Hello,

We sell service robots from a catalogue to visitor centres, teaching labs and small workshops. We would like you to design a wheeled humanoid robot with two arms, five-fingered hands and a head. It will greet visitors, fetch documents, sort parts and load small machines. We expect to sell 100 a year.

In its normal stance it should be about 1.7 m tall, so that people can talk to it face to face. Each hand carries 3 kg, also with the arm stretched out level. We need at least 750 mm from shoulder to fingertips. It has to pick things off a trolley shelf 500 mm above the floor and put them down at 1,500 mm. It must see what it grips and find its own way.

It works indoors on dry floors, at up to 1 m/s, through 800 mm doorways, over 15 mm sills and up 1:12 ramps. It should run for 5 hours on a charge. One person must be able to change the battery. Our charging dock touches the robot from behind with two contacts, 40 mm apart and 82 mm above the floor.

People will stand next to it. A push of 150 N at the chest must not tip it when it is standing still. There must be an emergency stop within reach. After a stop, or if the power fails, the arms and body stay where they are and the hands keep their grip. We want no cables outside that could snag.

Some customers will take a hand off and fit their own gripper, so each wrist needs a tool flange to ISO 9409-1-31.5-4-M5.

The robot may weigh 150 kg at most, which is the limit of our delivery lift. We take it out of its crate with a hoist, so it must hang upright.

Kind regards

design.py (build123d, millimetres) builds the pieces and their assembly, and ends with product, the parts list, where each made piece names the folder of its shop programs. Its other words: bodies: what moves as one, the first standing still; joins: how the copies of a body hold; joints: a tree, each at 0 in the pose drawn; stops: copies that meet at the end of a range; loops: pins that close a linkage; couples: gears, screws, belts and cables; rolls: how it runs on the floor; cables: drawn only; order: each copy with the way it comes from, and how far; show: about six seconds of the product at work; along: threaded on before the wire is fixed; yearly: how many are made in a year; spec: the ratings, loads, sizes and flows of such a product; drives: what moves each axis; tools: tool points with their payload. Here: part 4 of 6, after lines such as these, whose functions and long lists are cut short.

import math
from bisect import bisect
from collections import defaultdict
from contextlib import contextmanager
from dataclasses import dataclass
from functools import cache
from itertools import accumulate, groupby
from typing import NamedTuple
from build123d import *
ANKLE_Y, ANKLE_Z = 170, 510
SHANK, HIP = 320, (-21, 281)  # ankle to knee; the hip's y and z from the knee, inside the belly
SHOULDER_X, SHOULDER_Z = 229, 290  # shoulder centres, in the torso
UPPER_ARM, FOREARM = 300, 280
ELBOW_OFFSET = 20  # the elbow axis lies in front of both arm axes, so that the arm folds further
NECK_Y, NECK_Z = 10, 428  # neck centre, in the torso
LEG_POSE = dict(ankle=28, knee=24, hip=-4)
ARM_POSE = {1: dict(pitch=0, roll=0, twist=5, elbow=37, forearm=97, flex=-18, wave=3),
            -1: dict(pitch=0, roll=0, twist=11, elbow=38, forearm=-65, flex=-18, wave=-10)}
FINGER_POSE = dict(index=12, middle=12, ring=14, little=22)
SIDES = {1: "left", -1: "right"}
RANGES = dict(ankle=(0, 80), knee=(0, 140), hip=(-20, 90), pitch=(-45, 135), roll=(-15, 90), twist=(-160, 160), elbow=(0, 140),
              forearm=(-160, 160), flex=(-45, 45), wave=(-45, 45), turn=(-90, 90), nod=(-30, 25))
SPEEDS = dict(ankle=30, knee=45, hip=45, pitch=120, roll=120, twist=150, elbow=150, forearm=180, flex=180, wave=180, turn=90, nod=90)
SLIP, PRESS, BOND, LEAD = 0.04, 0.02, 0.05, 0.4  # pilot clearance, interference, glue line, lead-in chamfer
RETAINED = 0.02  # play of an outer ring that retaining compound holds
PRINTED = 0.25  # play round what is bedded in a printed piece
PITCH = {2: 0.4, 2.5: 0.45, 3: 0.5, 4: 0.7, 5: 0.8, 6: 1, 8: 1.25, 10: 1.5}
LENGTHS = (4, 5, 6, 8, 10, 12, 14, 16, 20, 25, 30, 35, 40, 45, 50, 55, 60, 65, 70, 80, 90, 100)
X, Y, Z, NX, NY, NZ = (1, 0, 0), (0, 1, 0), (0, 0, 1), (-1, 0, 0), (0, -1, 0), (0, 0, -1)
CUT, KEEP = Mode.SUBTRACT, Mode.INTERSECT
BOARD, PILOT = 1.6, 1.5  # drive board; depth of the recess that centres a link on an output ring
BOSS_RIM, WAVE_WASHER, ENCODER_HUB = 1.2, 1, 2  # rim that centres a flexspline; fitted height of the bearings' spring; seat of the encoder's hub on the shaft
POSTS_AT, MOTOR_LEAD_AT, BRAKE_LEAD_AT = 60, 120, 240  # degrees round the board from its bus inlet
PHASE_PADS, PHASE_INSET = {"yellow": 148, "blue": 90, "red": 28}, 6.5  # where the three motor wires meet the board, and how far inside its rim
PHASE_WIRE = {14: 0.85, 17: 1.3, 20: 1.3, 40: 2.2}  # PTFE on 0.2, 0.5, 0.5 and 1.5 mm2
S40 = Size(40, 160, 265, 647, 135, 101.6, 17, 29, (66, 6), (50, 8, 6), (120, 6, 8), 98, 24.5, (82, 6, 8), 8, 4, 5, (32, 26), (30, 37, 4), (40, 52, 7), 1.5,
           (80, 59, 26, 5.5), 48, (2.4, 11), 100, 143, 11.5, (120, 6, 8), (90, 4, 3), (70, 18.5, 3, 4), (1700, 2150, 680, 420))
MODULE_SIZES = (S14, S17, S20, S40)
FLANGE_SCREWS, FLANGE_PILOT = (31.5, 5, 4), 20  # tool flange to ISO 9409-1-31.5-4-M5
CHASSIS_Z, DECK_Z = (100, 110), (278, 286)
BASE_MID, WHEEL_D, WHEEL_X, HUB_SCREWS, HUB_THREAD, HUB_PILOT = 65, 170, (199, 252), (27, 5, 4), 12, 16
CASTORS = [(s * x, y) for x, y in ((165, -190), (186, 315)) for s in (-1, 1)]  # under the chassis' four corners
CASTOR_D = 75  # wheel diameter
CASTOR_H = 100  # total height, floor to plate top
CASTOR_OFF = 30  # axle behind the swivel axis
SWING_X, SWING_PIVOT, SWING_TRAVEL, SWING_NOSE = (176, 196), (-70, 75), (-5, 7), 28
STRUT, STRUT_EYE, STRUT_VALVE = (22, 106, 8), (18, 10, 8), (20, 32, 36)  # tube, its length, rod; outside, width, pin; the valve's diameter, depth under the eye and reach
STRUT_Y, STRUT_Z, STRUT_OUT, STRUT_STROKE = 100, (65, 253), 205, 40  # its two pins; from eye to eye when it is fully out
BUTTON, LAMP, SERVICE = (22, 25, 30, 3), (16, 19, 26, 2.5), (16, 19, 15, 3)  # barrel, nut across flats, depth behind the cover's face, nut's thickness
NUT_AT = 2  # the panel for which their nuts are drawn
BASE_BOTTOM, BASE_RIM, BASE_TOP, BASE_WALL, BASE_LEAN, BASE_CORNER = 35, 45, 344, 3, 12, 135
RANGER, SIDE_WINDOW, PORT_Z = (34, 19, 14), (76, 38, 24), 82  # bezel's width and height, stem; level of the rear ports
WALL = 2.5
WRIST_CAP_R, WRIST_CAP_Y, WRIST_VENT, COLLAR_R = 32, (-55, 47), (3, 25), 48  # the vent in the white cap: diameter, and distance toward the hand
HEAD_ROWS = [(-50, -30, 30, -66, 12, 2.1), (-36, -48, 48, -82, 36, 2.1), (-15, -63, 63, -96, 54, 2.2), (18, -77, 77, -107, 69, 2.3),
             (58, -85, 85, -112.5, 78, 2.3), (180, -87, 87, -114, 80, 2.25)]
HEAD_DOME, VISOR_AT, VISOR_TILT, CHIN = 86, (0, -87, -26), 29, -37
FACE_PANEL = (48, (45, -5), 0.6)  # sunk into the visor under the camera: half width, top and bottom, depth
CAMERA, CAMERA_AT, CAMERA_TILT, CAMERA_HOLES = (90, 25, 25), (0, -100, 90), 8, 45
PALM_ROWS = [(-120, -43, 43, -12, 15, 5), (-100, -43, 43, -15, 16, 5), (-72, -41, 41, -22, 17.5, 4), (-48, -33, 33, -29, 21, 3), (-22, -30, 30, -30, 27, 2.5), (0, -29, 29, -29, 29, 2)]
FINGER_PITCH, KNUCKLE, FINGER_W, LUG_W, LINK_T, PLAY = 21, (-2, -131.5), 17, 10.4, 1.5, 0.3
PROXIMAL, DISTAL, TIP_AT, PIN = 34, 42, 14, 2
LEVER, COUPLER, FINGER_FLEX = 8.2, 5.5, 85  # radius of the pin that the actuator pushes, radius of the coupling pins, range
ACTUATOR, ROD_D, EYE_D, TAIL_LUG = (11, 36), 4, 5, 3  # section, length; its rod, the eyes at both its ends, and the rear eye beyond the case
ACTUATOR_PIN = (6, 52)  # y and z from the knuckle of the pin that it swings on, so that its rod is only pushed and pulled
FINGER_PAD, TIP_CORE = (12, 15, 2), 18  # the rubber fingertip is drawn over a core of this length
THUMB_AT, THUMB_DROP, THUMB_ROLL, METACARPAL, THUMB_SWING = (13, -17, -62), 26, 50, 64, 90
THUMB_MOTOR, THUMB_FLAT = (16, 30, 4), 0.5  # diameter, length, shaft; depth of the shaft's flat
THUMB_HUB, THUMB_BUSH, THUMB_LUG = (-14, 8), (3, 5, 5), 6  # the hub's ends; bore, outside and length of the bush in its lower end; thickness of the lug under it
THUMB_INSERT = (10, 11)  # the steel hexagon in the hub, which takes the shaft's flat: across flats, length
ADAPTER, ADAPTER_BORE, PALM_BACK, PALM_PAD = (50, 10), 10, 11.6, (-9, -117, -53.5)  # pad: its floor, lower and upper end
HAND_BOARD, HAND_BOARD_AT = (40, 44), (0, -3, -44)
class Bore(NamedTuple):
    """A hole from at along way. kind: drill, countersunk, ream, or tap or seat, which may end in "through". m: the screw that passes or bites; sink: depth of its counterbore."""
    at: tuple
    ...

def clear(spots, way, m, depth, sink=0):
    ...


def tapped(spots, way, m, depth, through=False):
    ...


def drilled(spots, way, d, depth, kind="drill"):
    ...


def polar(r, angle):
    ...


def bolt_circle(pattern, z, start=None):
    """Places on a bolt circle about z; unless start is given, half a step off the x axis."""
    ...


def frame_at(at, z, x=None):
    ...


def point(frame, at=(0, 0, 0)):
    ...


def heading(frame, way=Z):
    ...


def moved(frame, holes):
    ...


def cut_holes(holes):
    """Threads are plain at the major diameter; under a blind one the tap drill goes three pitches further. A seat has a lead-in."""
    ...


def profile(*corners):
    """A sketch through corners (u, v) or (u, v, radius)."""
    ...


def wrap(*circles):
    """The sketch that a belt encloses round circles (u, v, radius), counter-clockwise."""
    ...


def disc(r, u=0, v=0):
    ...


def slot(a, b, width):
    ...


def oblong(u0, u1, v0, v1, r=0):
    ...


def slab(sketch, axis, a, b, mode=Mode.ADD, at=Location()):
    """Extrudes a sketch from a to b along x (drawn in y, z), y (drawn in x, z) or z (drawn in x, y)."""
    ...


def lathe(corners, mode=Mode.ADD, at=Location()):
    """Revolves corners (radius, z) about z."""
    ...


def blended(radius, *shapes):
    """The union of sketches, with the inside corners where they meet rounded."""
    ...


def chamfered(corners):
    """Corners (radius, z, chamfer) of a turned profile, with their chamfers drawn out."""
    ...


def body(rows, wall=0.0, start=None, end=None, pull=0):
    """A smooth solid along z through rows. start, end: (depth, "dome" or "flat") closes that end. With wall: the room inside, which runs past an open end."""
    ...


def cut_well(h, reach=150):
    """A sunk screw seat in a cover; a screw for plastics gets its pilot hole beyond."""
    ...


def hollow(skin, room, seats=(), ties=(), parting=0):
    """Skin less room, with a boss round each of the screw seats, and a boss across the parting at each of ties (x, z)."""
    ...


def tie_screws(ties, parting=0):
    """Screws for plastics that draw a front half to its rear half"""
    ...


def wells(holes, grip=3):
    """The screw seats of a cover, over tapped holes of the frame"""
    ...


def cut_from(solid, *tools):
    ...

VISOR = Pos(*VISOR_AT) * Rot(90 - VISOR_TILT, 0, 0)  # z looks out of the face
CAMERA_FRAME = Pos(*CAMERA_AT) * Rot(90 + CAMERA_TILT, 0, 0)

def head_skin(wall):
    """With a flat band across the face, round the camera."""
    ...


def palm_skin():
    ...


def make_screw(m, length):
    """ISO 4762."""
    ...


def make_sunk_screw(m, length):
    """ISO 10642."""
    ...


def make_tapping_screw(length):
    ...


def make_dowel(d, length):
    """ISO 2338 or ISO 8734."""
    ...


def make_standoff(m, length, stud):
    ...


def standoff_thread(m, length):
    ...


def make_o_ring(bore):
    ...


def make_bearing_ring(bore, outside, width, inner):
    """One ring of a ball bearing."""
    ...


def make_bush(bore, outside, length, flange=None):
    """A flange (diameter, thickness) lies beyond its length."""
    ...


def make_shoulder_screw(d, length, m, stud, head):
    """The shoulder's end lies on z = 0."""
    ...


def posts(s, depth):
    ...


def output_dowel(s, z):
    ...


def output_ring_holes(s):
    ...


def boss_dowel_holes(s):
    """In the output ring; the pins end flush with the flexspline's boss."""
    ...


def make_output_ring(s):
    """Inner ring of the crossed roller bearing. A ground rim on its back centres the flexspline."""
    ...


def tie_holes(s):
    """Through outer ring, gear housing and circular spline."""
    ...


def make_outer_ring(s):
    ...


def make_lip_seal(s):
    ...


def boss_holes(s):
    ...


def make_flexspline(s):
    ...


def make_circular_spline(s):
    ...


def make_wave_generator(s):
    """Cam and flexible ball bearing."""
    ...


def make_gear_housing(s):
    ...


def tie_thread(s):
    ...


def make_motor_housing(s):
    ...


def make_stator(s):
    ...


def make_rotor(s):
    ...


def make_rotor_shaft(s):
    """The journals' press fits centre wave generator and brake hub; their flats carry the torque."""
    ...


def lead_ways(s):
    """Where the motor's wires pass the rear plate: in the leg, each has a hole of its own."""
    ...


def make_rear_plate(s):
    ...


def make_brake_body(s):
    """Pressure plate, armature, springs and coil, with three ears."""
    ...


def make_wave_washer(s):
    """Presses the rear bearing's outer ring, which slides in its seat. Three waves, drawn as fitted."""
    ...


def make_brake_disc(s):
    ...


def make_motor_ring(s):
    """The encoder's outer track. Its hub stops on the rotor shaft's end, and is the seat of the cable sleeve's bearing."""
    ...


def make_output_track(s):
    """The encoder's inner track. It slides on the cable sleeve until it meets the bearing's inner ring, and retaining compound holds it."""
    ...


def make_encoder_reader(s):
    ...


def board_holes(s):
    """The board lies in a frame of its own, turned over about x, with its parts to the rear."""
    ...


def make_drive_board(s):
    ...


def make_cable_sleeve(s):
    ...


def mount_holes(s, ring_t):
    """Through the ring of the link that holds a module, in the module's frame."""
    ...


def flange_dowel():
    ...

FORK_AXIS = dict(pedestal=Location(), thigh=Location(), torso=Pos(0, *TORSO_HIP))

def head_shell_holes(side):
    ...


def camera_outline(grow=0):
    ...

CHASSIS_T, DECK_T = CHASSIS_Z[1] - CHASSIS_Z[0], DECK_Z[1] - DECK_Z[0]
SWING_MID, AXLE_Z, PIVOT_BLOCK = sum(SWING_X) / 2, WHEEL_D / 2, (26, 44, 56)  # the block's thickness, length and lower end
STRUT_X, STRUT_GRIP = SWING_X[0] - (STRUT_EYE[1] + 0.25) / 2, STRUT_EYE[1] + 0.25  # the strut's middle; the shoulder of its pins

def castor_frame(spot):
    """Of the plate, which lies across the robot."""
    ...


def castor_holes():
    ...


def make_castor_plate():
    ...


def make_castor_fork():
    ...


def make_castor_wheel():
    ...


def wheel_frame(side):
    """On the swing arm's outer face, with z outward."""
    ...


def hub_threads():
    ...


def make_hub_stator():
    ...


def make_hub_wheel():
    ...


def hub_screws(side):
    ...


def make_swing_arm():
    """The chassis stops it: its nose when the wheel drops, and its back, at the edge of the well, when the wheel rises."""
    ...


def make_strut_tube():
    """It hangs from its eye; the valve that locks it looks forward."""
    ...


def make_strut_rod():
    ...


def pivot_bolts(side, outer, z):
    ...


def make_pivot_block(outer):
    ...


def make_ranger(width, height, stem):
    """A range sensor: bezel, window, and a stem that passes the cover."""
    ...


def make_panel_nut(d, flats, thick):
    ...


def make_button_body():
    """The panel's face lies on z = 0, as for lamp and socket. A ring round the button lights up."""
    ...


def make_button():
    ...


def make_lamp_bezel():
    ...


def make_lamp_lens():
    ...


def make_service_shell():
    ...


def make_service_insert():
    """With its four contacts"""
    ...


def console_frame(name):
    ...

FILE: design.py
def make_head_shell(side):
    shell = hollow(head_skin(0), head_skin(WALL), wells(head_shell_holes(1)))
    with BuildPart() as head:
        add(shell)
        slab(disc(300), "z", 0, 200, CUT, VISOR)
        slab(slot((0, -29), (0, 13), 2 * COLLAR_R + 3), "z", -80, 0, CUT)  # room for the collar as the head nods
        slab(oblong(-300, 300, CHIN, 300), "x", 0, 200, KEEP)
        if side < 0:
            mirror(about=Plane.YZ, mode=Mode.REPLACE)
    return head.part


def visor_skin(wall):
    """With the panel sunk into it; the panel's edge slopes, as a formed sheet needs."""
    x, (top, low), depth = FACE_PANEL
    outline, rims = profile((-x, top, 8), (4 - x, low, 8), (x - 4, low, 8), (x, top, 8)).face().outer_wire(), []
    for grow, sink in ((4 * depth, -depth), (-8 * depth, 2 * depth)):
        spots = [outline.position_at(k / 72) + outline.tangent_at(k / 72).cross(Vector(Z)) * grow for k in range(72)]
        hits = [head_skin(0).find_intersection_points(Axis((p.X, -200, p.Y), Y))[0] for p in spots]
        rims.append([p - normal * (wall + sink) for p, normal in hits])
    rims = [[(p.X, -150, p.Z) for p in rims[0]], *rims, [(p.X, -60, p.Z) for p in rims[1]]]
    panel = Solid.make_loft([Wire([Edge.make_spline(rim, periodic=True, parameters=list(range(73)))]) for rim in rims], ruled=True)
    return cut_from(head_skin(wall), cut_from(panel, body(HEAD_ROWS, wall + depth, end=(HEAD_DOME, "dome"))))


def make_visor():
    """Built on the plane of its rim."""
    shell = cut_from(visor_skin(0), visor_skin(WALL))
    with BuildPart() as visor:
        add(VISOR.inverse() * shell)
        slab(disc(400), "z", -300, 0, CUT)
        slab(camera_outline(0.8), "z", -CAMERA[2], 30, CUT, VISOR.inverse() * CAMERA_FRAME)
    return visor.part


# ================================================================ Hand
MID_FLEX = FINGER_FLEX / 2
ANCHOR, COUPLING = polar(COUPLER, 180 - MID_FLEX), polar(COUPLER, MID_FLEX)  # the link's pins: behind the knuckle on the palm's side, behind the next joint on the back
LINK = math.dist(ANCHOR, (COUPLING[0], COUPLING[1] - PROXIMAL))
FINGER_X = {name: (1.5 - k) * FINGER_PITCH for k, name in enumerate(FINGER_POSE)}
PALM_END, HALF_W, HALF_LUG, FINGER_R = PALM_ROWS[0][0], FINGER_W / 2, LUG_W / 2, 7
NOTCH = (THUMB_AT[0] - 11, -3.5, -99, THUMB_AT[2] + THUMB_HUB[1] + 0.5)  # room for the thumb: inner side, back, lower and upper end
PUSH_PIN = polar(LEVER, MID_FLEX)


def pin_hole(y, z, d, half=HALF_W):
    slab(disc(d / 2, y, z), "x", -half, half, CUT)


def driven_root():
    """A forked lug, in which the eye of the actuator's rod is pinned."""
    with BuildPart() as root:
        slab(wrap((0, 0, 2.3), (-2.3, -7, 0), (FINGER_R, -7, 0), (*PUSH_PIN, 2.8)), "x", -HALF_LUG, HALF_LUG)
        slab(disc(3.9), "x", -HALF_LUG, HALF_LUG)
        slab(oblong(-FINGER_R, FINGER_R, -10, -7), "x", -HALF_LUG, HALF_LUG)
        slab(oblong(-12, 12, -8, 12), "x", -ROD_D / 2 - PLAY, ROD_D / 2 + PLAY, CUT)
        pin_hole(0, 0, PIN + 0.2)
        pin_hole(*PUSH_PIN, PIN - BOND)
    return root.part


def finger_section(grow=0):
    return oblong(-HALF_W - grow, HALF_W + grow, -FINGER_R - grow, FINGER_R + grow, 2.5 + grow)


def tip_peg(grow=0, mode=Mode.ADD):
    extrude(Pos(0, -1, -TIP_AT) * oblong(-5 - grow, 5 + grow, -4 - grow, 4 + grow, 1.5), amount=TIP_CORE + grow, dir=NZ, taper=2, mode=mode)


def make_proximal():
    with BuildPart() as phalanx:
        slab(wrap((FINGER_R, -9.5, 0), (-FINGER_R, -9.5, 0), (0, -PROXIMAL, FINGER_R)), "x", -HALF_W, HALF_W)
        slab(finger_section(), "z", -60, 0, KEEP)
        slab(oblong(-12, 12, -60, 8.5 - PROXIMAL), "x", -HALF_LUG - PLAY, HALF_LUG + PLAY, CUT)
        add(driven_root())
        slab(oblong(-5.6, 5.6, -PROXIMAL, -6), "x", -LINK_T / 2 - PLAY, LINK_T / 2 + PLAY, CUT)
        pin_hole(0, -PROXIMAL, PIN - BOND)
    return phalanx.part


def make_distal():
    with BuildPart() as phalanx:
        slab(wrap((*COUPLING, 2.6), (0, 0, 5), (-FINGER_R, -8, 0), (FINGER_R, -8, 0)), "x", -HALF_LUG, HALF_LUG)
        slab(finger_section(), "z", -TIP_AT, -8)
        tip_peg()
        slab(oblong(-12, 12, -3, 12), "x", -LINK_T / 2 - PLAY, LINK_T / 2 + PLAY, CUT)
        pin_hole(0, 0, PIN + 0.2)
        pin_hole(*COUPLING, PIN - BOND)
    return phalanx.part


def make_thumb_phalanx():
    with BuildPart() as phalanx:
        add(driven_root())
        slab(finger_section(), "z", -TIP_AT, -9.5)
        tip_peg()
    return phalanx.part


def fingertip_skin():
    return body([(-DISTAL, -7, 7, -7.5, 3.5, 2.6), (-TIP_AT - 12, -8.2, 8.2, -8.2, 6, 3), (-TIP_AT, -HALF_W, HALF_W, -8.5, FINGER_R, 3.4)], start=(7, "dome"))


def make_fingertip():
    skin = fingertip_skin()
    with BuildPart() as tip:
        add(skin)
        tip_peg(BOND, CUT)
    return tip.part


def make_finger_pad():
    w, length, t = FINGER_PAD
    with BuildPart() as pad:
        slab(oblong(-w / 2, w / 2, -length / 2, length / 2, 3), "z", 0, t)
    return pad.part


def make_finger_link():
    with BuildPart() as link:
        slab(blended(1, disc(2.4), oblong(0, LINK, -1.5, 1.5), disc(2.4, LINK)), "z", 0, LINK_T)
        cut_holes(drilled([(0, 0, 0), (LINK, 0, 0)], Z, PIN + 0.2, LINK_T))
    return link.part

def actuator_bed(frame):
    """A bed that is open to the back of the hand, with a slot for the rear eye."""
    (y, z), r = ACTUATOR_PIN, ACTUATOR[0] / 2 + PRINTED
    slab(oblong(-r, r, y - r, 30, 0.8), "z", z - TAIL_LUG - ACTUATOR[1] - 2.5, z - TAIL_LUG + 0.5, CUT, frame)
    slab(oblong(y - EYE_D / 2 - PLAY, 30, z - TAIL_LUG, z + EYE_D / 2 + 0.5), "x", -ROD_D / 2 - PLAY, ROD_D / 2 + PLAY, CUT, frame)


def make_actuator_case():
    """Its rear eye lies on the origin."""
    r, nose = ACTUATOR[0] / 2, -TAIL_LUG - ACTUATOR[1]
    with BuildPart() as case:
        slab(oblong(-r, r, -r, r, 0.8), "z", nose, -TAIL_LUG)
        slab(slot((0, -TAIL_LUG), (0, 0), EYE_D), "x", -ROD_D / 2, ROD_D / 2)
        slab(disc(ROD_D / 2 + 0.05), "z", nose, nose + 24, CUT)
        pin_hole(0, 0, PIN + 0.1)
    return case.part


def make_actuator_rod():
    """Its eye lies on the origin."""
    with BuildPart() as rod:
        slab(disc(ROD_D / 2), "z", 0, 30)
        slab(disc(EYE_D / 2), "x", -ROD_D / 2 - 0.1, ROD_D / 2 + 0.1)
        pin_hole(0, 0, PIN + 0.1)
    return rod.part


def thumb_knuckle(side):
    """From the thumb's swing axis."""
    return Rot(0, side * (THUMB_DROP - 90), 0) * Rot(0, 0, -side * THUMB_ROLL) * Pos(0, 0, -METACARPAL)


def shaft_section(grow=0):
    """The thumb motor's shaft, with its flat."""
    r = THUMB_MOTOR[2] / 2 + grow
    with BuildSketch() as sketch:
        Circle(r)
        with Locations((0, 2 * r - THUMB_FLAT)):
            Rectangle(2 * r, 2 * r, mode=CUT)
    return sketch.sketch


def insert_section(grow=0):
    with BuildSketch() as sketch:
        RegularPolygon(THUMB_INSERT[0] / 2 + grow, 6, major_radius=False)
    return sketch.sketch


def make_thumb_insert():
    """Takes the thumb's torque from the shaft's flat, and spreads it on the printed hub: 11 MPa at the 2 N m that the lock holds."""
    top = THUMB_HUB[1]
    with BuildPart() as insert:
        slab(insert_section(), "z", top - THUMB_INSERT[1], top)
        slab(shaft_section(RETAINED / 2), "z", top - THUMB_INSERT[1], top, CUT)
    return insert.part


def make_metacarpal(side):
    knuckle, back, (low, high) = thumb_knuckle(side), ACTUATOR_PIN[0] + ACTUATOR[0] / 2, THUMB_HUB
    with BuildPart() as bone:
        slab(wrap((0, 0, 6), (back, 14, 0), (back, METACARPAL - 4, 0), (-6, METACARPAL - 4, 0)), "x", -HALF_W, HALF_W, at=knuckle)
        slab(oblong(-HALF_W, HALF_W, -6, back, 2.5), "z", -10, METACARPAL, KEEP, knuckle)
        slab(oblong(-20, 20, -20, 11.5), "x", -HALF_LUG - PLAY, HALF_LUG + PLAY, CUT, knuckle)
        slab(disc(8), "z", low, high)
        slab(disc(30), "z", high, 30, CUT)
        actuator_bed(knuckle)
        for spot in ((0, 0), ACTUATOR_PIN):
            slab(disc((PIN - BOND) / 2, *spot), "x", -20, 20, CUT, knuckle)
        slab(insert_section(PRINTED / 2), "z", high - THUMB_INSERT[1], high, CUT)
        slab(disc((THUMB_MOTOR[2] + PRINTED) / 2), "z", low, high, CUT)
        slab(disc((THUMB_BUSH[1] + PRINTED) / 2), "z", low, low + THUMB_BUSH[2], CUT)
    return bone.part


def thumb_lug_screws(side):
    """In the rib between two actuators, from the thumb's swing axis."""
    return clear([(side * (FINGER_PITCH - THUMB_AT[0]), NOTCH[1] - THUMB_AT[1] - 3, z) for z in (-24, -32)], Y, 2.9, 3)


def make_thumb_lug(side):
    """Holds the pin that the thumb's hub turns on; the gear motor's bearing is its other support."""
    top, wall, (x, _, end) = THUMB_HUB[0] - PLAY, NOTCH[1] - THUMB_AT[1], thumb_lug_screws(1)[-1].at
    with BuildPart() as lug:
        slab(wrap((0, 0, 5), (5, wall, 0), (-5, wall, 0)), "z", top - THUMB_LUG, top)
        slab(profile((-5, top), (-5, end - 4, 3), (x + 4, end - 4, 3), (x + 4, top - THUMB_LUG), (5, top)), "y", wall - 3, wall)
        slab(disc((THUMB_BUSH[0] - BOND) / 2), "z", top - THUMB_LUG, top, CUT)
        cut_holes(thumb_lug_screws(1))
        if side < 0:
            mirror(about=Plane.YZ, mode=Mode.REPLACE)
    return lug.part


def make_thumb_motor():
    with BuildPart() as motor:
        slab(disc(THUMB_MOTOR[0] / 2), "z", 8.5, 8.5 + THUMB_MOTOR[1])
        slab(disc(THUMB_MOTOR[2] / 2 + 0.05), "z", 8.5, 16, CUT)
    return motor.part


def make_thumb_shaft():
    with BuildPart() as shaft:
        slab(shaft_section(), "z", -3, 8)
        slab(disc(THUMB_MOTOR[2] / 2), "z", 8, 15.5)
    return shaft.part


def adapter_profile():
    (d, t), pilot, bore = ADAPTER, (FLANGE_PILOT - SLIP) / 2, ADAPTER_BORE / 2
    return chamfered([(bore, -t), (d / 2, -t, LEAD), (d / 2, 0, LEAD), (pilot, 0), (pilot, 2.5, LEAD), (bore, 2.5)])


def adapter_screws():
    return clear(bolt_circle(FLANGE_SCREWS, -ADAPTER[1]), Z, FLANGE_SCREWS[1], ADAPTER[1], 5.2)


def palm_holes():
    return [h for a in (0, 90, 180) for h in tapped([(*polar(ADAPTER[0] / 2, a), -ADAPTER[1] / 2)], (*polar(-1, a), 0), 3, 7)]


def adapter_holes():
    return adapter_screws() + palm_holes() + drilled([(*flange_dowel()[0].at[:2], 0)], NZ, 5, ADAPTER[1], "ream")


def make_hand_adapter():
    with BuildPart() as adapter:
        lathe(adapter_profile())
        cut_holes(adapter_holes())
    return adapter.part


HAND_BOARD_FRAME = frame_at(HAND_BOARD_AT, Y, NX)


def hand_board_holes():
    return [Bore((0, y, BOARD), NZ, 3.2, BOARD, "drill", 2.9) for y in (-5, 17)]


def make_hand_board():
    w, h = HAND_BOARD
    with BuildPart() as board:
        slab(oblong(-w / 2, w / 2, -h / 2, h / 2, 2), "z", 0, BOARD)
        cut_holes(hand_board_holes())
    return board.part


def hand_back_screws():
    return clear([(x, PALM_BACK + 1.6, z) for x, z in ((-FINGER_PITCH, -106), (0, -88), (FINGER_PITCH, -106))], NY, 2.9, 1.6)


def thumb_notch():
    x, y, low, high = NOTCH
    slab(oblong(x, 60, -60, y, 4), "z", low, high, CUT)


def hand_room():
    """Takes the hand's board and the leads."""
    slab(oblong(-HAND_BOARD[0] / 2 - 1, HAND_BOARD[0] / 2 + 1, -6, 14, 3), "z", -68, -ADAPTER[1] - 4, CUT)


def make_palm(side):
    (y, z), (floor, low, high), skin = KNUCKLE, PALM_PAD, palm_skin()
    with BuildPart() as palm:
        add(skin)
        slab(wrap((y, z, 6.5), (PALM_BACK, PALM_END + 1, 0), (y - 8, PALM_END + 1, 0)), "x", -42, 42)
        slab(oblong(PALM_BACK, 40, PALM_END, -ADAPTER[1] - 4), "x", -60, 60, CUT)
        slab(oblong(-40, floor, low, high), "x", -60, 60, CUT)
        slab(disc(ADAPTER[0] / 2 + PRINTED), "z", -ADAPTER[1], 0, CUT)
        slab(disc(6), "z", -20, 0, CUT)
        hand_room()
        slab(oblong(-34, 34, 6.5, 20), "z", -77, -67, CUT)
        for x in FINGER_X.values():
            actuator_bed(Pos(x, y, z))
            slab(oblong(-30, 30, z - 10, PALM_END), "x", x - HALF_LUG - PLAY, x + HALF_LUG + PLAY, CUT)
        for u, v in ((0, 0), ANCHOR, ACTUATOR_PIN):
            pin_hole(y + u, z + v, PIN - BOND, 50)
        cut_holes(moved(Pos(*THUMB_AT), [h._replace(d=2.3, depth=11) for h in thumb_lug_screws(1)]))
        thumb_notch()
        slab(disc(THUMB_MOTOR[0] / 2 + PRINTED, *THUMB_AT[:2]), "z", NOTCH[3], NOTCH[3] + THUMB_MOTOR[1], CUT)
        slab(oblong(10, 18, -16, 0, 2), "z", NOTCH[3] + THUMB_MOTOR[1] - 2, -16, CUT)  # the thumb's leads
        slab(oblong(18, 30, -6, 3, 2), "z", NOTCH[3] - 5, NOTCH[3], CUT)
        for h in moved(HAND_BOARD_FRAME, hand_board_holes()):
            slab(disc(3.5, 0, h.at[2]), "y", -6, HAND_BOARD_AT[1])
        cut_holes(drilled([point(HAND_BOARD_FRAME, (*h.at[:2], 0)) for h in hand_board_holes()], NY, 2.3, 9) + drilled([(h.at[0], PALM_BACK, h.at[2]) for h in hand_back_screws()], NY, 2.3, 12))
        for h in wells(palm_holes(), 2):
            cut_well(h)
        if side < 0:
            mirror(about=Plane.YZ, mode=Mode.REPLACE)
    return palm.part


def make_hand_back():
    skin = palm_skin()
    with BuildPart() as back:
        add(skin)
        slab(oblong(PALM_BACK, 40, PALM_END, -ADAPTER[1] - 4.2), "x", -60, 60, KEEP)
        hand_room()
        for h in hand_back_screws():
            cut_well(h)
    return back.part


def make_palm_pad(side):
    (floor, low, high), skin = PALM_PAD, palm_skin()
    with BuildPart() as pad:
        add(skin)
        slab(oblong(-40, floor, low + 0.2, high - 0.2), "x", -60, 60, KEEP)
        thumb_notch()
        if side < 0:
            mirror(about=Plane.YZ, mode=Mode.REPLACE)
    return pad.part

# ================================================================ Frames of the links
ANKLE = Pos(0, ANKLE_Y, ANKLE_Z)
SHANK_AT = ANKLE * Rot(LEG_POSE["ankle"], 0, 0)
THIGH_AT = SHANK_AT * Pos(0, 0, SHANK) * Rot(-LEG_POSE["knee"], 0, 0)
HIP_AT = THIGH_AT * Pos(0, *HIP) * Rot(LEG_POSE["hip"], 0, 0)
TORSO_AT = HIP_AT * FORK_AXIS["torso"].inverse()
HEAD_AT = TORSO_AT * Pos(0, NECK_Y, NECK_Z)


def arm_frames(s):
    """Shoulder, upper arm, elbow, forearm, wrist frame, wrist cross and hand; z runs up the arm, and the palm looks to -y."""
    q = ARM_POSE[s]
    shoulder = TORSO_AT * Pos(s * SHOULDER_X, 0, SHOULDER_Z) * Rot(-q["pitch"], 0, 0)
    upper = shoulder * Rot(0, -s * q["roll"], 0)
    elbow = upper * Pos(0, 0, -UPPER_ARM) * Rot(0, 0, s * q["twist"]) * Pos(0, -ELBOW_OFFSET, 0)
    forearm = elbow * Rot(-q["elbow"], 0, 0)
    wrist = forearm * Pos(0, ELBOW_OFFSET, -FOREARM) * Rot(0, 0, s * (q["forearm"] - 90))
    cross = wrist * Rot(-q["flex"], 0, 0)
    return shoulder, upper, elbow, forearm, wrist, cross, cross * Rot(0, -s * q["wave"], 0)


# ================================================================ Bill of pieces, and the book that the build-up writes
PIECES, MAKERS, PLACES = {}, {}, defaultdict(list)
BODIES = defaultdict(list, base=[])
JOINS, JOINTS, DRIVES, COUPLES, LOOPS, STOPS, CABLES, TOOLS = ([] for _ in range(8))
STEPS = [[]]  # the order of assembly, and the groups that are open on the bench
HARD, SOFT, STEEL, NYLON, RUBBER = "aluminium 7075-T6", "aluminium 6061-T6", "mild steel S235", "PA12", "rubber NBR"
WHITE, PALE, GREY, DARK = "#f4f6f6 paint", "#d5dde2 paint", "#8f9ba6 paint", "#23272e paint"
BRIGHT, ANODISED = "aluminium", "black anodised aluminium"


def made(kind, material, finish, make, *sizes):
    PIECES[kind] = {"folder": kind.lower().replace(" ", "_"), "material": material, "finish": finish}
    MAKERS[kind] = (make, *sizes)
    return kind


def bought(kind, name, make, *sizes, **data):
    PIECES[kind] = {"bought": name, **data}
    MAKERS[kind] = (make, *sizes)
    return kind


def unit(kind, name, material, finish, grams, make, *sizes, holes=(), studs=()):
    """A bought piece that is no standard part, with its tapped holes and threaded studs."""
    listed = [{"male": h in studs, "d": h.m, "pitch": PITCH[h.m], "from": h.at, "to": tuple(Vector(h.at) + Vector(h.way) * h.depth)} for h in [*holes, *studs] if h.kind.startswith("tap")]
    return bought(kind, name, make, *sizes, material=material, finish=finish, grams=round(grams, 2), **({"threads": listed} if listed else {}))


def sleeving(kind, hole, length):
    """Lines a hole that wires pass."""
    return unit(kind, f"silicone sleeve for a {hole:.1f} hole, wall 0.2, cut to length", "silicone rubber", "white plastic", hole * length / 1400, make_bush, hole - 0.42, hole - 0.04, length)


def copies(kind):
    make, *sizes = MAKERS[kind]
    piece = make(*sizes)
    return [piece.moved(place) for place in PLACES[kind]]


def approach(way, travel):
    """A straight way in, or with no travel a list of moves, from the place outward."""
    return {} if not way else {"from": way, "travel": round(travel, 1)} if travel else {"path": way}


def moves(frame, *runs):
    return [tuple(Vector(heading(frame, run)) * Vector(run).length) for run in runs]


def step(items, way=None, travel=0):
    """Adds copies (kind, place, body) that go in together, coming from way; gives their names."""
    names = []
    for kind, place, on in items:
        PLACES[kind].append(place)
        names.append(f"{kind}-{len(PLACES[kind])}")
        BODIES[on].append(names[-1])
    STEPS[-1].append({"put": names, **approach(way, travel)})
    return names


def put(kind, place, on, way=None, travel=0):
    """One copy; way is in its own frame."""
    return step([(kind, place, on)], way and heading(place, way), travel)[0]


@contextmanager
def bench(name, way, travel=0):
    """What is put inside is built aside, and then fitted as one."""
    STEPS.append([])
    yield
    steps = STEPS.pop()
    STEPS[-1] += [{"group": name, "steps": steps}, {"put": ["@" + name], **approach(way, travel)}]


def join(a, b, how):
    JOINS.append([a, b, how])


def screws(frame, holes, thread, on, gap=0, travel=0):
    """A cap screw with thread locker in each clearance hole, as long as a thread of that depth takes; gap is what else it passes."""
    h = holes[0]
    length = max(n for n in LENGTHS if n <= h.depth - h.sink + gap + thread - 1.5 * PITCH[h.m])
    kind = bought(f"Screw M{h.m:g}x{length}", f"ISO4762 M{h.m:g}x{length}", make_screw, h.m, length)
    return step([(kind, frame * frame_at(k.at, k.way) * Pos(0, 0, k.sink) * Rot(180, 0, 0), on) for k in holes], heading(frame, -Vector(h.way)), travel or length + h.sink + 2)


def tapping_screws(frame, holes, on, length=13, travel=0):
    kind = bought(f"Tapping screw 2.9x{length}", f"TAPPING 2.9x{length}", make_tapping_screw, length)
    return step([(kind, frame * frame_at(k.at, -Vector(k.way)), on) for k in holes], heading(frame, -Vector(holes[0].way)), travel or length + 2)


def dowels(frame, holes, length, on, into, kind=None):
    """Pins pressed to 0.5 off the floor of reamed holes."""
    h = holes[0]
    kind = kind or bought(f"Dowel {h.d:g}x{length:g}", f"ISO2338 {h.d:g}x{length:g}", make_dowel, h.d, length)
    for pin in step([(kind, frame * frame_at(k.at, k.way) * Pos(0, 0, k.depth - 0.5 - length), on) for k in holes], heading(frame, -Vector(h.way)), h.depth + 2):
        join(pin, into, "press")


def ball_bearing(code, sizes, place, inner_on, outer_on, way, travel):
    bore, outside, width = sizes
    name, grams = f"sealed ball bearing {code} 2RS, {bore} x {outside} x {width}", 0.0045 * (outside ** 2 - bore ** 2) * width
    return step([(unit(f"Bearing {code} inner ring", name, "bearing steel", "steel", 0.35 * grams, make_bearing_ring, *sizes, True), place, inner_on),
                 (unit(f"Bearing {code} outer ring", name, "bearing steel", "steel", 0.65 * grams, make_bearing_ring, *sizes, False), place, outer_on)], heading(place, way), travel)


def hinge(name, on, moves, frame, axis, span=None, now=0):
    JOINTS.append({"name": name, "type": "hinge", "on": on, "moves": moves, "at": point(frame), "axis": heading(frame, axis), **({"range": [v - now for v in span]} if span else {})})


def cable(d, *stations, finish="black rubber"):
    """Stations: (body, frame, place, direction)."""
    CABLES.append({"d": d, "finish": finish, "through": [[on, point(frame, at), heading(frame, way)] for on, frame, at, way in stations]})


def along(on, frame, *stations):
    return [(on, frame, at, way) for at, way in stations]


def cores(d, pitch, count, *stations):
    """Wires side by side: plus, minus, and a signal if there are three."""
    for k, colour in enumerate(("red", "black", "white")[:count]):
        cable(d, *[(on, frame, tuple(Vector(at) + Vector(pitch) * (k - (count - 1) / 2)), way) for on, frame, at, way in stations], finish=f"{colour} plastic")


# ================================================================ Building a module
ROTOR_BEARINGS, TAIL_BEARINGS = {14: 6702, 17: 6703, 20: 6704, 40: 6808}, {14: 6700, 17: 6700, 20: 6701, 40: 6706}
for size in MODULE_SIZES:
    n, (gear_g, cross_g, motor_g, brake_g) = f" {size.n}", size.grams
    gear = f"strain wave reducer, cup component set size {size.n}, ratio {size.ratio}, bore {size.journal} H7 with two flats"
    rollers = f"crossed roller bearing with mounting holes, {size.od} x {size.out_len}"
    motor = f"frameless brushless motor {size.stator[0]} x {size.stator[2]}, 48 V, {size.motor[0]} N m, {size.motor[1]} A"
    stop = f"spring-applied brake {size.brake[0]} x {size.brake[1]}, 48 V, {size.brake[3]} N m, hub bore {size.journal} H7 with two flats"
    encoder = f"dual absolute magnetic ring encoder, 19 bit, bore {size.tail[0]} and {size.journal}, on steel hubs"
    made("Gear housing" + n, SOFT, ANODISED, make_gear_housing, size)
    made("Motor housing" + n, HARD, ANODISED, make_motor_housing, size)
    made("Rear plate" + n, SOFT, ANODISED, make_rear_plate, size)
    made("Rotor shaft" + n, "alloy steel 42CrMo4", "steel", make_rotor_shaft, size)
    made("Cable sleeve" + n, SOFT, BRIGHT, make_cable_sleeve, size)
    made("Drive board" + n, "FR4", "green", make_drive_board, size)
    unit("Flexspline" + n, gear, "alloy steel", "steel", 0.15 * gear_g, make_flexspline, size)
    unit("Circular spline" + n, gear, "alloy steel", "steel", 0.45 * gear_g, make_circular_spline, size)
    unit("Wave generator" + n, gear, "alloy steel", "steel", 0.4 * gear_g, make_wave_generator, size)
    unit("Output ring" + n, rollers, "bearing steel", "steel", 0.48 * cross_g, make_output_ring, size, holes=output_ring_holes(size))
    unit("Outer ring" + n, rollers, "bearing steel", "blackened steel", 0.52 * cross_g, make_outer_ring, size)
    unit("Lip seal" + n, f"shaft seal NBR {size.out_d} x {size.out_d + 2 * size.seal} x {size.seal}", "rubber NBR", "black rubber", size.out_d / 25, make_lip_seal, size)
    bought("O-ring size" + n, f"ORING {size.od}x1", make_o_ring, size.od)
    unit("Shear pin" + n, f"hardened parallel pin {size.dowel} x {2 * size.dowel}, ISO 8734", "bearing steel", "steel", 0.0123 * size.dowel ** 3, make_dowel, size.dowel, 2 * size.dowel)
    unit("Wave washer" + n, f"wave spring washer for a {size.bearing[1]} mm bearing, free height 1.8, {1.5 * size.bearing[0]:.0f} N at {WAVE_WASHER}", "spring steel", "blackened steel", size.bearing[1] * (size.bearing[1] - size.bearing[0]) / 900, make_wave_washer, size)
    PIECES["Wave washer" + n]["flexible"] = True
    sleeving("Lead grommet" + n, size.lead_hole, size.plate_end - size.plate_at)
    unit("Stator" + n, motor, "electrical steel and copper", "copper", 0.78 * motor_g, make_stator, size)
    unit("Rotor" + n, motor, "steel and magnets", "steel", 0.22 * motor_g, make_rotor, size)
    unit("Brake body" + n, stop, "steel", "zinc steel", 0.88 * brake_g, make_brake_body, size)
    unit("Brake disc" + n, stop, "steel", "blackened steel", 0.12 * brake_g, make_brake_disc, size)
    unit("Motor encoder ring" + n, encoder, "steel", "blackened steel", size.journal / 3, make_motor_ring, size)
    unit("Output encoder ring" + n, encoder, "steel", "blackened steel", size.journal / 6, make_output_track, size)
    unit("Encoder reader" + n, encoder, "FR4", "black plastic", size.journal / 12, make_encoder_reader, size)


def standoffs(frame, spots, m, length, stud, on, way=Z):
    kind = unit(f"Standoff M{m:g}x{length:g}", f"male-female hexagon standoff M{m:g} x {length:g} + {stud:g}, brass", "brass", "brass", 0.022 * m * m * (length + stud / 4), make_standoff, m, length, stud,
                holes=standoff_thread(m, length), studs=tapped([(0, 0, 0)], NZ, m, stud, True))
    return step([(kind, frame * frame_at(at, way), on) for at in spots], heading(frame, way), stud + 2)


def board_frame(s, housing):
    return housing * Pos(0, 0, -s.board_at) * Rot(180, 0, 0)


def mount(s, housing, ring_t, on, way_in=0):
    screws(housing, mount_holes(s, ring_t), s.mount_thread if s is S40 else 2.2 * s.mount_screws[1], on, travel=max(way_in + 5, s.board_end - s.seat + 10))


def module_leads(s, on, housing, brake):
    """Three motor wires pass the rear plate, and go round the brake to their pads; the brake has two wires."""
    d, level = PHASE_WIRE[s.n], -s.plate_end - s.brake[2] - (7 if s is S40 else 4)
    for k, (colour, angle) in enumerate(PHASE_PADS.items()):
        x, y, *_ = lead_ways(s)[k] if s is S40 else Vector(lead_ways(s)[0]) + polar(0.6 * d, MOTOR_LEAD_AT + 90 - 120 * k)
        round_brake = [((*polar(s.lead_r, a), level), (*polar(1, a - 90), 0)) for a in (POSTS_AT + 30, POSTS_AT)] if angle < POSTS_AT else []
        cable(d, *along(on, housing, ((x, y, 0.5 - s.plate_at), NZ), ((x, y, -s.plate_end), NZ), *round_brake, ((*polar(s.board_d / 2 - PHASE_INSET, angle), -s.board_at), NZ)), finish=f"{colour} plastic")
    if brake:
        lead = polar(s.brake[0] / 2 - 1, BRAKE_LEAD_AT)
        cores(1, (*polar(3.6, BRAKE_LEAD_AT + 90), 0), 2, *along(on, housing, ((*lead, -s.brake_end), NZ), ((*lead, -s.board_at), NZ)))


def module(s, joint, housing, output, fixed, turning, ring_t=0, sense=1, brake=True, capped=False, drives=None, way_in=0):
    """Builds a module, and screws it into the ring of its link if that is there. housing, output: the frames of its two sides, on the bodies fixed and turning.
    The grease is shut in by the lip seal and the O-ring, and toward motor, brake and encoder by the contact seals of the front rotor bearing and the sleeve's bearing."""
    n, rotor, reach, m = f" {s.n}", joint + " rotor", s.board_end, s.post_screws[1]
    with bench(joint + " module", ring_t and heading(housing), reach - s.seat + 12):
        case = put("Motor housing" + n, housing, fixed)
        front, front_race = ball_bearing(ROTOR_BEARINGS[s.n], s.bearing, housing * Pos(0, 0, -s.wall_end), rotor, fixed, NZ, s.barrel_end - s.bearing_at + 2)
        stator = put("Stator" + n, housing, fixed, NZ, s.barrel_end - s.wall_end + 2)
        with bench(joint + " shaft", heading(housing, NZ), s.barrel_end - s.spline_at + 2):
            shaft = put("Rotor shaft" + n, housing, rotor)
            magnets = put("Rotor" + n, housing, rotor, NZ, reach - s.stack_at)
        rear, _ = ball_bearing(ROTOR_BEARINGS[s.n], s.bearing, housing * Pos(0, 0, -s.rear_at - s.bearing[2]), rotor, fixed, NZ, reach - s.plate_at)
        put("Wave washer" + n, housing, fixed, NZ, reach - s.plate_at)
        plate = put("Rear plate" + n, housing, fixed, NZ, reach - s.plate_at)
        for grommet in step([("Lead grommet" + n, housing * Pos(*p, -s.plate_end), fixed) for p in lead_ways(s)], heading(housing, NZ), 12):
            join(grommet, plate, "glue")
        ear = s.brake[2] if brake else 0
        if brake:
            join(step([("Brake body" + n, housing, fixed), ("Brake disc" + n, housing, rotor)], heading(housing, NZ), reach - s.plate_end)[1], shaft, "press")
        standoffs(housing, posts(s, s.plate_end + ear), m, s.board_at - s.plate_end - ear, math.ceil(s.plate_end - s.barrel_end + ear + 2 * m), fixed, NZ)
        wave = put("Wave generator" + n, housing, rotor, Z, s.spline + 5)
        put("Circular spline" + n, housing, fixed, Z, s.spline + 5)
        with bench(joint + " gear housing", heading(housing), 5):
            put("Gear housing" + n, housing, fixed)
            put("O-ring size" + n, housing * Pos(0, 0, -s.flange_at - 0.7), fixed, NZ, 5)
        with bench(joint + " output", heading(housing), reach):
            inner, outer = step([("Output ring" + n, output, turning), ("Outer ring" + n, housing, fixed)])
            join(put("Lip seal" + n, housing, fixed, Z, s.proud + s.seal + 2), outer, "press")
            dowels(output, drilled(output_dowel(s, 0), NZ, s.dowel, s.dowel + 1), 2 * s.dowel, turning, inner)
            dowels(output, boss_dowel_holes(s), 2 * s.dowel, turning, inner, "Shear pin" + n)
            cup = put("Flexspline" + n, output, turning, NZ, s.boss[1] + 3)
            screws(output, boss_holes(s), s.out_thread, turning, travel=s.spline_end)
            sleeve = put("Cable sleeve" + n, output, turning, NZ, s.spline_end + 2)
        screws(housing, tie_holes(s), tie_thread(s), fixed)
        hub = put("Motor encoder ring" + n, housing, rotor, NZ, 15)
        tail, tail_race = ball_bearing(TAIL_BEARINGS[s.n], s.tail, housing * Pos(0, 0, -s.tail_end), turning, rotor, NZ, 12)
        join(put("Output encoder ring" + n, output, turning, NZ, 12), sleeve, "glue")
        with bench(joint + " board", heading(housing, NZ), 8):
            join(put("Drive board" + n, board_frame(s, housing), fixed), put("Encoder reader" + n, housing, fixed, Z, 5), "solder")
        if not capped:
            screws(board_frame(s, housing), board_holes(s), 2.5 * m, fixed)
    if ring_t:
        mount(s, housing, ring_t, fixed, way_in)
    JOINS.extend([[stator, case, "glue"], [magnets, shaft, "glue"], [sleeve, inner, "glue"], [front_race, case, "glue"], [hub, shaft, "glue"], [tail_race, hub, "glue"],
                  [front, shaft, "press"], [rear, shaft, "press"], [tail, sleeve, "press"], [wave, shaft, "press"]])
    hinge(rotor, fixed, rotor, housing, Z)
    COUPLES.append({"follows": rotor, "drive": joint, "ratio": -sense * s.ratio, "between": [wave, cup], "unit": True})
    DRIVES.append({"joint": drives or joint, "by": [stator, magnets], "rated": s.rated, "peak": s.peak, "speed": SPEEDS[(drives or joint).split()[-1]], "brake": brake})
    module_leads(s, fixed, housing, brake)
    return case


# ================================================================ Building the robot, from the floor up
WORLD, ENDS = Location(), {-1: "front", 1: "rear"}
WHEELS = []


def driven(name, on, moves, frame, axis, now):
    hinge(name, on, moves, frame, axis, RANGES[name.split()[-1]], now)


def clamshell(name, finish, make, frame, on, seats, ties, travel, *sizes, parting=0, lie=WORLD, front_way=()):
    """The rear half is screwed to the frame, the front half to the rear."""
    for end in (1, -1):
        way = (moves(frame, *front_way),) if front_way and end < 0 else (heading(frame, (0, end, 0)), travel)
        step([(made(f"{name} {ENDS[end]}", NYLON, finish, make, end, *sizes), frame * lie.inverse(), on)], *way)
    screws(frame, seats, 2.5 * seats[0].m, on, travel=travel)
    tapping_screws(frame, tie_screws(ties, parting), on, travel=travel)


def castor(k):
    name = "swivel castor, top plate 77 x 67, 75 x 25 polyurethane, 75 kg"
    parts = [unit("Castor plate", name, "zinc steel", "zinc steel", 153, make_castor_plate), unit("Castor fork", name, "zinc steel", "zinc steel", 194, make_castor_fork),
             unit("Castor wheel", name, "rubber", "black rubber", 87, make_castor_wheel)]
    frame, fork, wheel = castor_frame(CASTORS[k - 1]), f"castor fork {k}", f"castor wheel {k}"
    trailing = frame * Rot(0, 0, -90)
    WHEELS.append([wheel, step(zip(parts, (frame, trailing, trailing), ("base", fork, wheel)), NZ, 110)[2]])
    screws(frame, castor_holes(), CHASSIS_T + 1.5, "base", travel=40)
    hinge(fork, "base", fork, frame, Z)
    hinge(wheel, fork, wheel, trailing * Pos(-CASTOR_OFF, 0, CASTOR_D / 2 - CASTOR_H), Y)


def strut_pin(side, z, way, on):
    """way: from the piece that it is screwed into, outward (1) or inward (-1)."""
    kind = unit("Shoulder screw 8x10", "shoulder screw 8 x 10, M6, ISO 7379, 12.9", "alloy steel 12.9", "blackened steel", 11, make_shoulder_screw, STRUT_EYE[2], STRUT_GRIP, 6, 11, (13, 5.5),
                studs=tapped([(0, 0, 0)], NZ, 6, 11, True))
    put(kind, frame_at((side * (STRUT_X - way * STRUT_GRIP / 2), STRUT_Y, z), (side * way, 0, 0)), on, Z, 30)


def strut(s, arm):
    """It stays at the length at which it was locked, until the deck brings its upper pin."""
    name = f"gas spring {STRUT[2]}/{STRUT[0]} with oil damping and solenoid lock, stroke {STRUT_STROKE}, length {STRUT_OUT}, 150 N; without power it holds 2000 N; 48 V 3 W"
    tube, rod, (low, high) = f"{SIDES[s]} strut", f"{SIDES[s]} strut rod", (Pos(s * STRUT_X, STRUT_Y, z) for z in STRUT_Z)
    parts = step([(unit("Strut tube", name, "steel", "black paint", 260, make_strut_tube), high, tube), (unit("Strut rod", name, "steel", "chrome", 60, make_strut_rod), low, rod)], Z, 130)
    strut_pin(s, STRUT_Z[0], -1, arm)
    hinge(tube, "base", tube, high, X)
    JOINTS.append({"name": rod, "type": "slide", "on": tube, "moves": rod, "at": point(low), "axis": NZ})
    LOOPS.append({"between": [arm, rod], "at": point(low), "axis": X})
    return parts


def running_gear():
    for k in range(len(CASTORS)):
        castor(k + 1)
    name = "hub motor 170 mm, 48 V 250 W, with parking brake and encoder"
    motor = [unit("Hub motor stator", name, "steel", "steel", 1700, make_hub_stator, holes=hub_threads()), unit("Hub motor wheel", name, "rubber", "black rubber", 1600, make_hub_wheel)]
    pivot = unit("Shoulder screw 12x40", "shoulder screw 12 x 40, M10, ISO 7379, 12.9", "alloy steel 12.9", "blackened steel", 58, make_shoulder_screw, 12, 40.25, 10, 16, (18, 8), studs=tapped([(0, 0, 0)], NZ, 10, 16, True))
    for s, side in SIDES.items():
        arm, wheel, place = f"{side} swing arm", f"{side} wheel", Pos((s - 1) * SWING_MID, 0, 0)
        axis, turned = frame_at((s * (SWING_X[0] - 0.2), *SWING_PIVOT), (s, 0, 0)), WORLD if s > 0 else Pos(0, 2 * SWING_PIVOT[0]) * Rot(0, 0, 180)
        hinge(arm, "base", arm, axis, (0, 0, s), SWING_TRAVEL)
        swing = JOINTS[-1]
        put(made("Pivot block", SOFT, BRIGHT, make_pivot_block, False), turned, "base", NZ, 60)
        screws(WORLD, clear(*pivot_bolts(s, False, CHASSIS_Z[1]), CHASSIS_T), 18, "base")
        with bench(arm, (s, 0, 0), 140):
            lever = put(made("Swing arm", SOFT, ANODISED, make_swing_arm), place, arm)
            join(put(unit("Bush 12x20", "wrapped composite bush 12 x 14 x 20", "bronze", "bronze", 6, make_bush, 12, 14, 20), axis * Pos(0, 0, 0.2), arm, Z, 25), lever, "press")
            stator, tyre = step(zip(motor, [wheel_frame(s)] * 2, (arm, wheel)), (s, 0, 0), 10)
            screws(WORLD, hub_screws(s), HUB_THREAD, arm)
        put(made("Pivot cheek", SOFT, BRIGHT, make_pivot_block, True), turned, "base", X, 80)
        put(pivot, axis, "base", Z, 100)
        screws(WORLD, clear(*pivot_bolts(s, True, CHASSIS_Z[1]), CHASSIS_T), 18, "base")
        swing["holds_by"] = strut(s, arm)
        hinge(wheel, arm, wheel, wheel_frame(s), (0, 0, s))
        STOPS.extend({"joint": arm, "at": at, "between": [lever, "Chassis plate-1"]} for at in SWING_TRAVEL)
        DRIVES.append({"joint": wheel, "by": [stator, tyre], "rated": 15, "peak": 40, "speed": 675, "brake": True})
        WHEELS.append([wheel, tyre])


def panel_part(name, sold, sizes, pitch, grams, fixed, inner):
    """A barrel through the top cover, with its nut behind. fixed: kind, maker, material and finish; inner: those, and its body."""
    (d, flats, _, thick), frame, (kind, make, material, finish, on), (own, inside, nut) = sizes, console_frame(name), inner, grams
    thread = {"d": d, "pitch": pitch}
    barrel = bought(fixed[0], sold, fixed[1], material=fixed[2], finish=fixed[3], grams=own, threads=[{"male": True, **thread, "from": (0, 0, -15), "to": (0, 0, 0)}])
    parts = step([(barrel, frame, "base"), (unit(kind, sold, material, finish, inside, make), frame, on)], heading(frame), 45)
    put(bought(f"{name} nut", sold, make_panel_nut, d, flats, thick, material="brass, nickel-plated", finish="nickel", grams=nut,
               threads=[{"male": False, **thread, "from": (0, 0, -NUT_AT - thick), "to": (0, 0, -NUT_AT)}]), frame * Pos(0, 0, NUT_AT - BASE_WALL), "base", NZ, 45)
    return parts


def console():
    steel, nickel = ("stainless steel 304", "steel"), ("brass, nickel-plated", "nickel")
    for name in ("Power button", "Reset button"):
        on, frame = name.lower(), console_frame(name)
        panel_part(name, "panel push button 22 mm, momentary, flush, 5 A, lit 24 V", BUTTON, 1, (28.8, 4.8, 5), (f"{name} body", make_button_body, *steel), (f"{name} head", make_button, *steel, on))
        JOINTS.append({"name": on, "type": "slide", "on": "base", "moves": on, "at": point(frame), "axis": heading(frame, NZ), "range": [0, 3]})
    join(*panel_part("Status lamp", "panel indicator lamp 16 mm, LED, 24 V DC, red", LAMP, 1, (22.1, 0.4, 2.4), ("Status lamp bezel", make_lamp_bezel, *nickel),
                     ("Status lamp lens", make_lamp_lens, "PC", "red plastic", "base")), "glue")  # potted, as sold
    panel_part("Service socket", "circular connector M12 D, 4 pins, panel, front mount, 250 V, 4 A", SERVICE, 1.5, (18, 2.8, 2.8), ("Service socket shell", make_service_shell, *nickel),
               ("Service socket insert", make_service_insert, "PA66", "black plastic", "base"))


def ranger(kind, frame, into):
    name, size = {"Range sensor": ("ultrasonic range sensor 24 V", RANGER), "Side sensor": ("time-of-flight range camera 24 V", SIDE_WINDOW)}[kind]
    join(put(unit(kind, name, "ABS", "#18222c plastic", size[0] / 2, make_ranger, *size), frame, "base", Z, 25), into, "glue")


def sunk_screws(holes, length):
    m = holes[0].m
    step([(bought(f"Countersunk screw M{m}x{length}", f"ISO10642 M{m}x{length}", make_sunk_screw, m, length), Pos(h.at), "base") for h in holes], Z, length + 2)
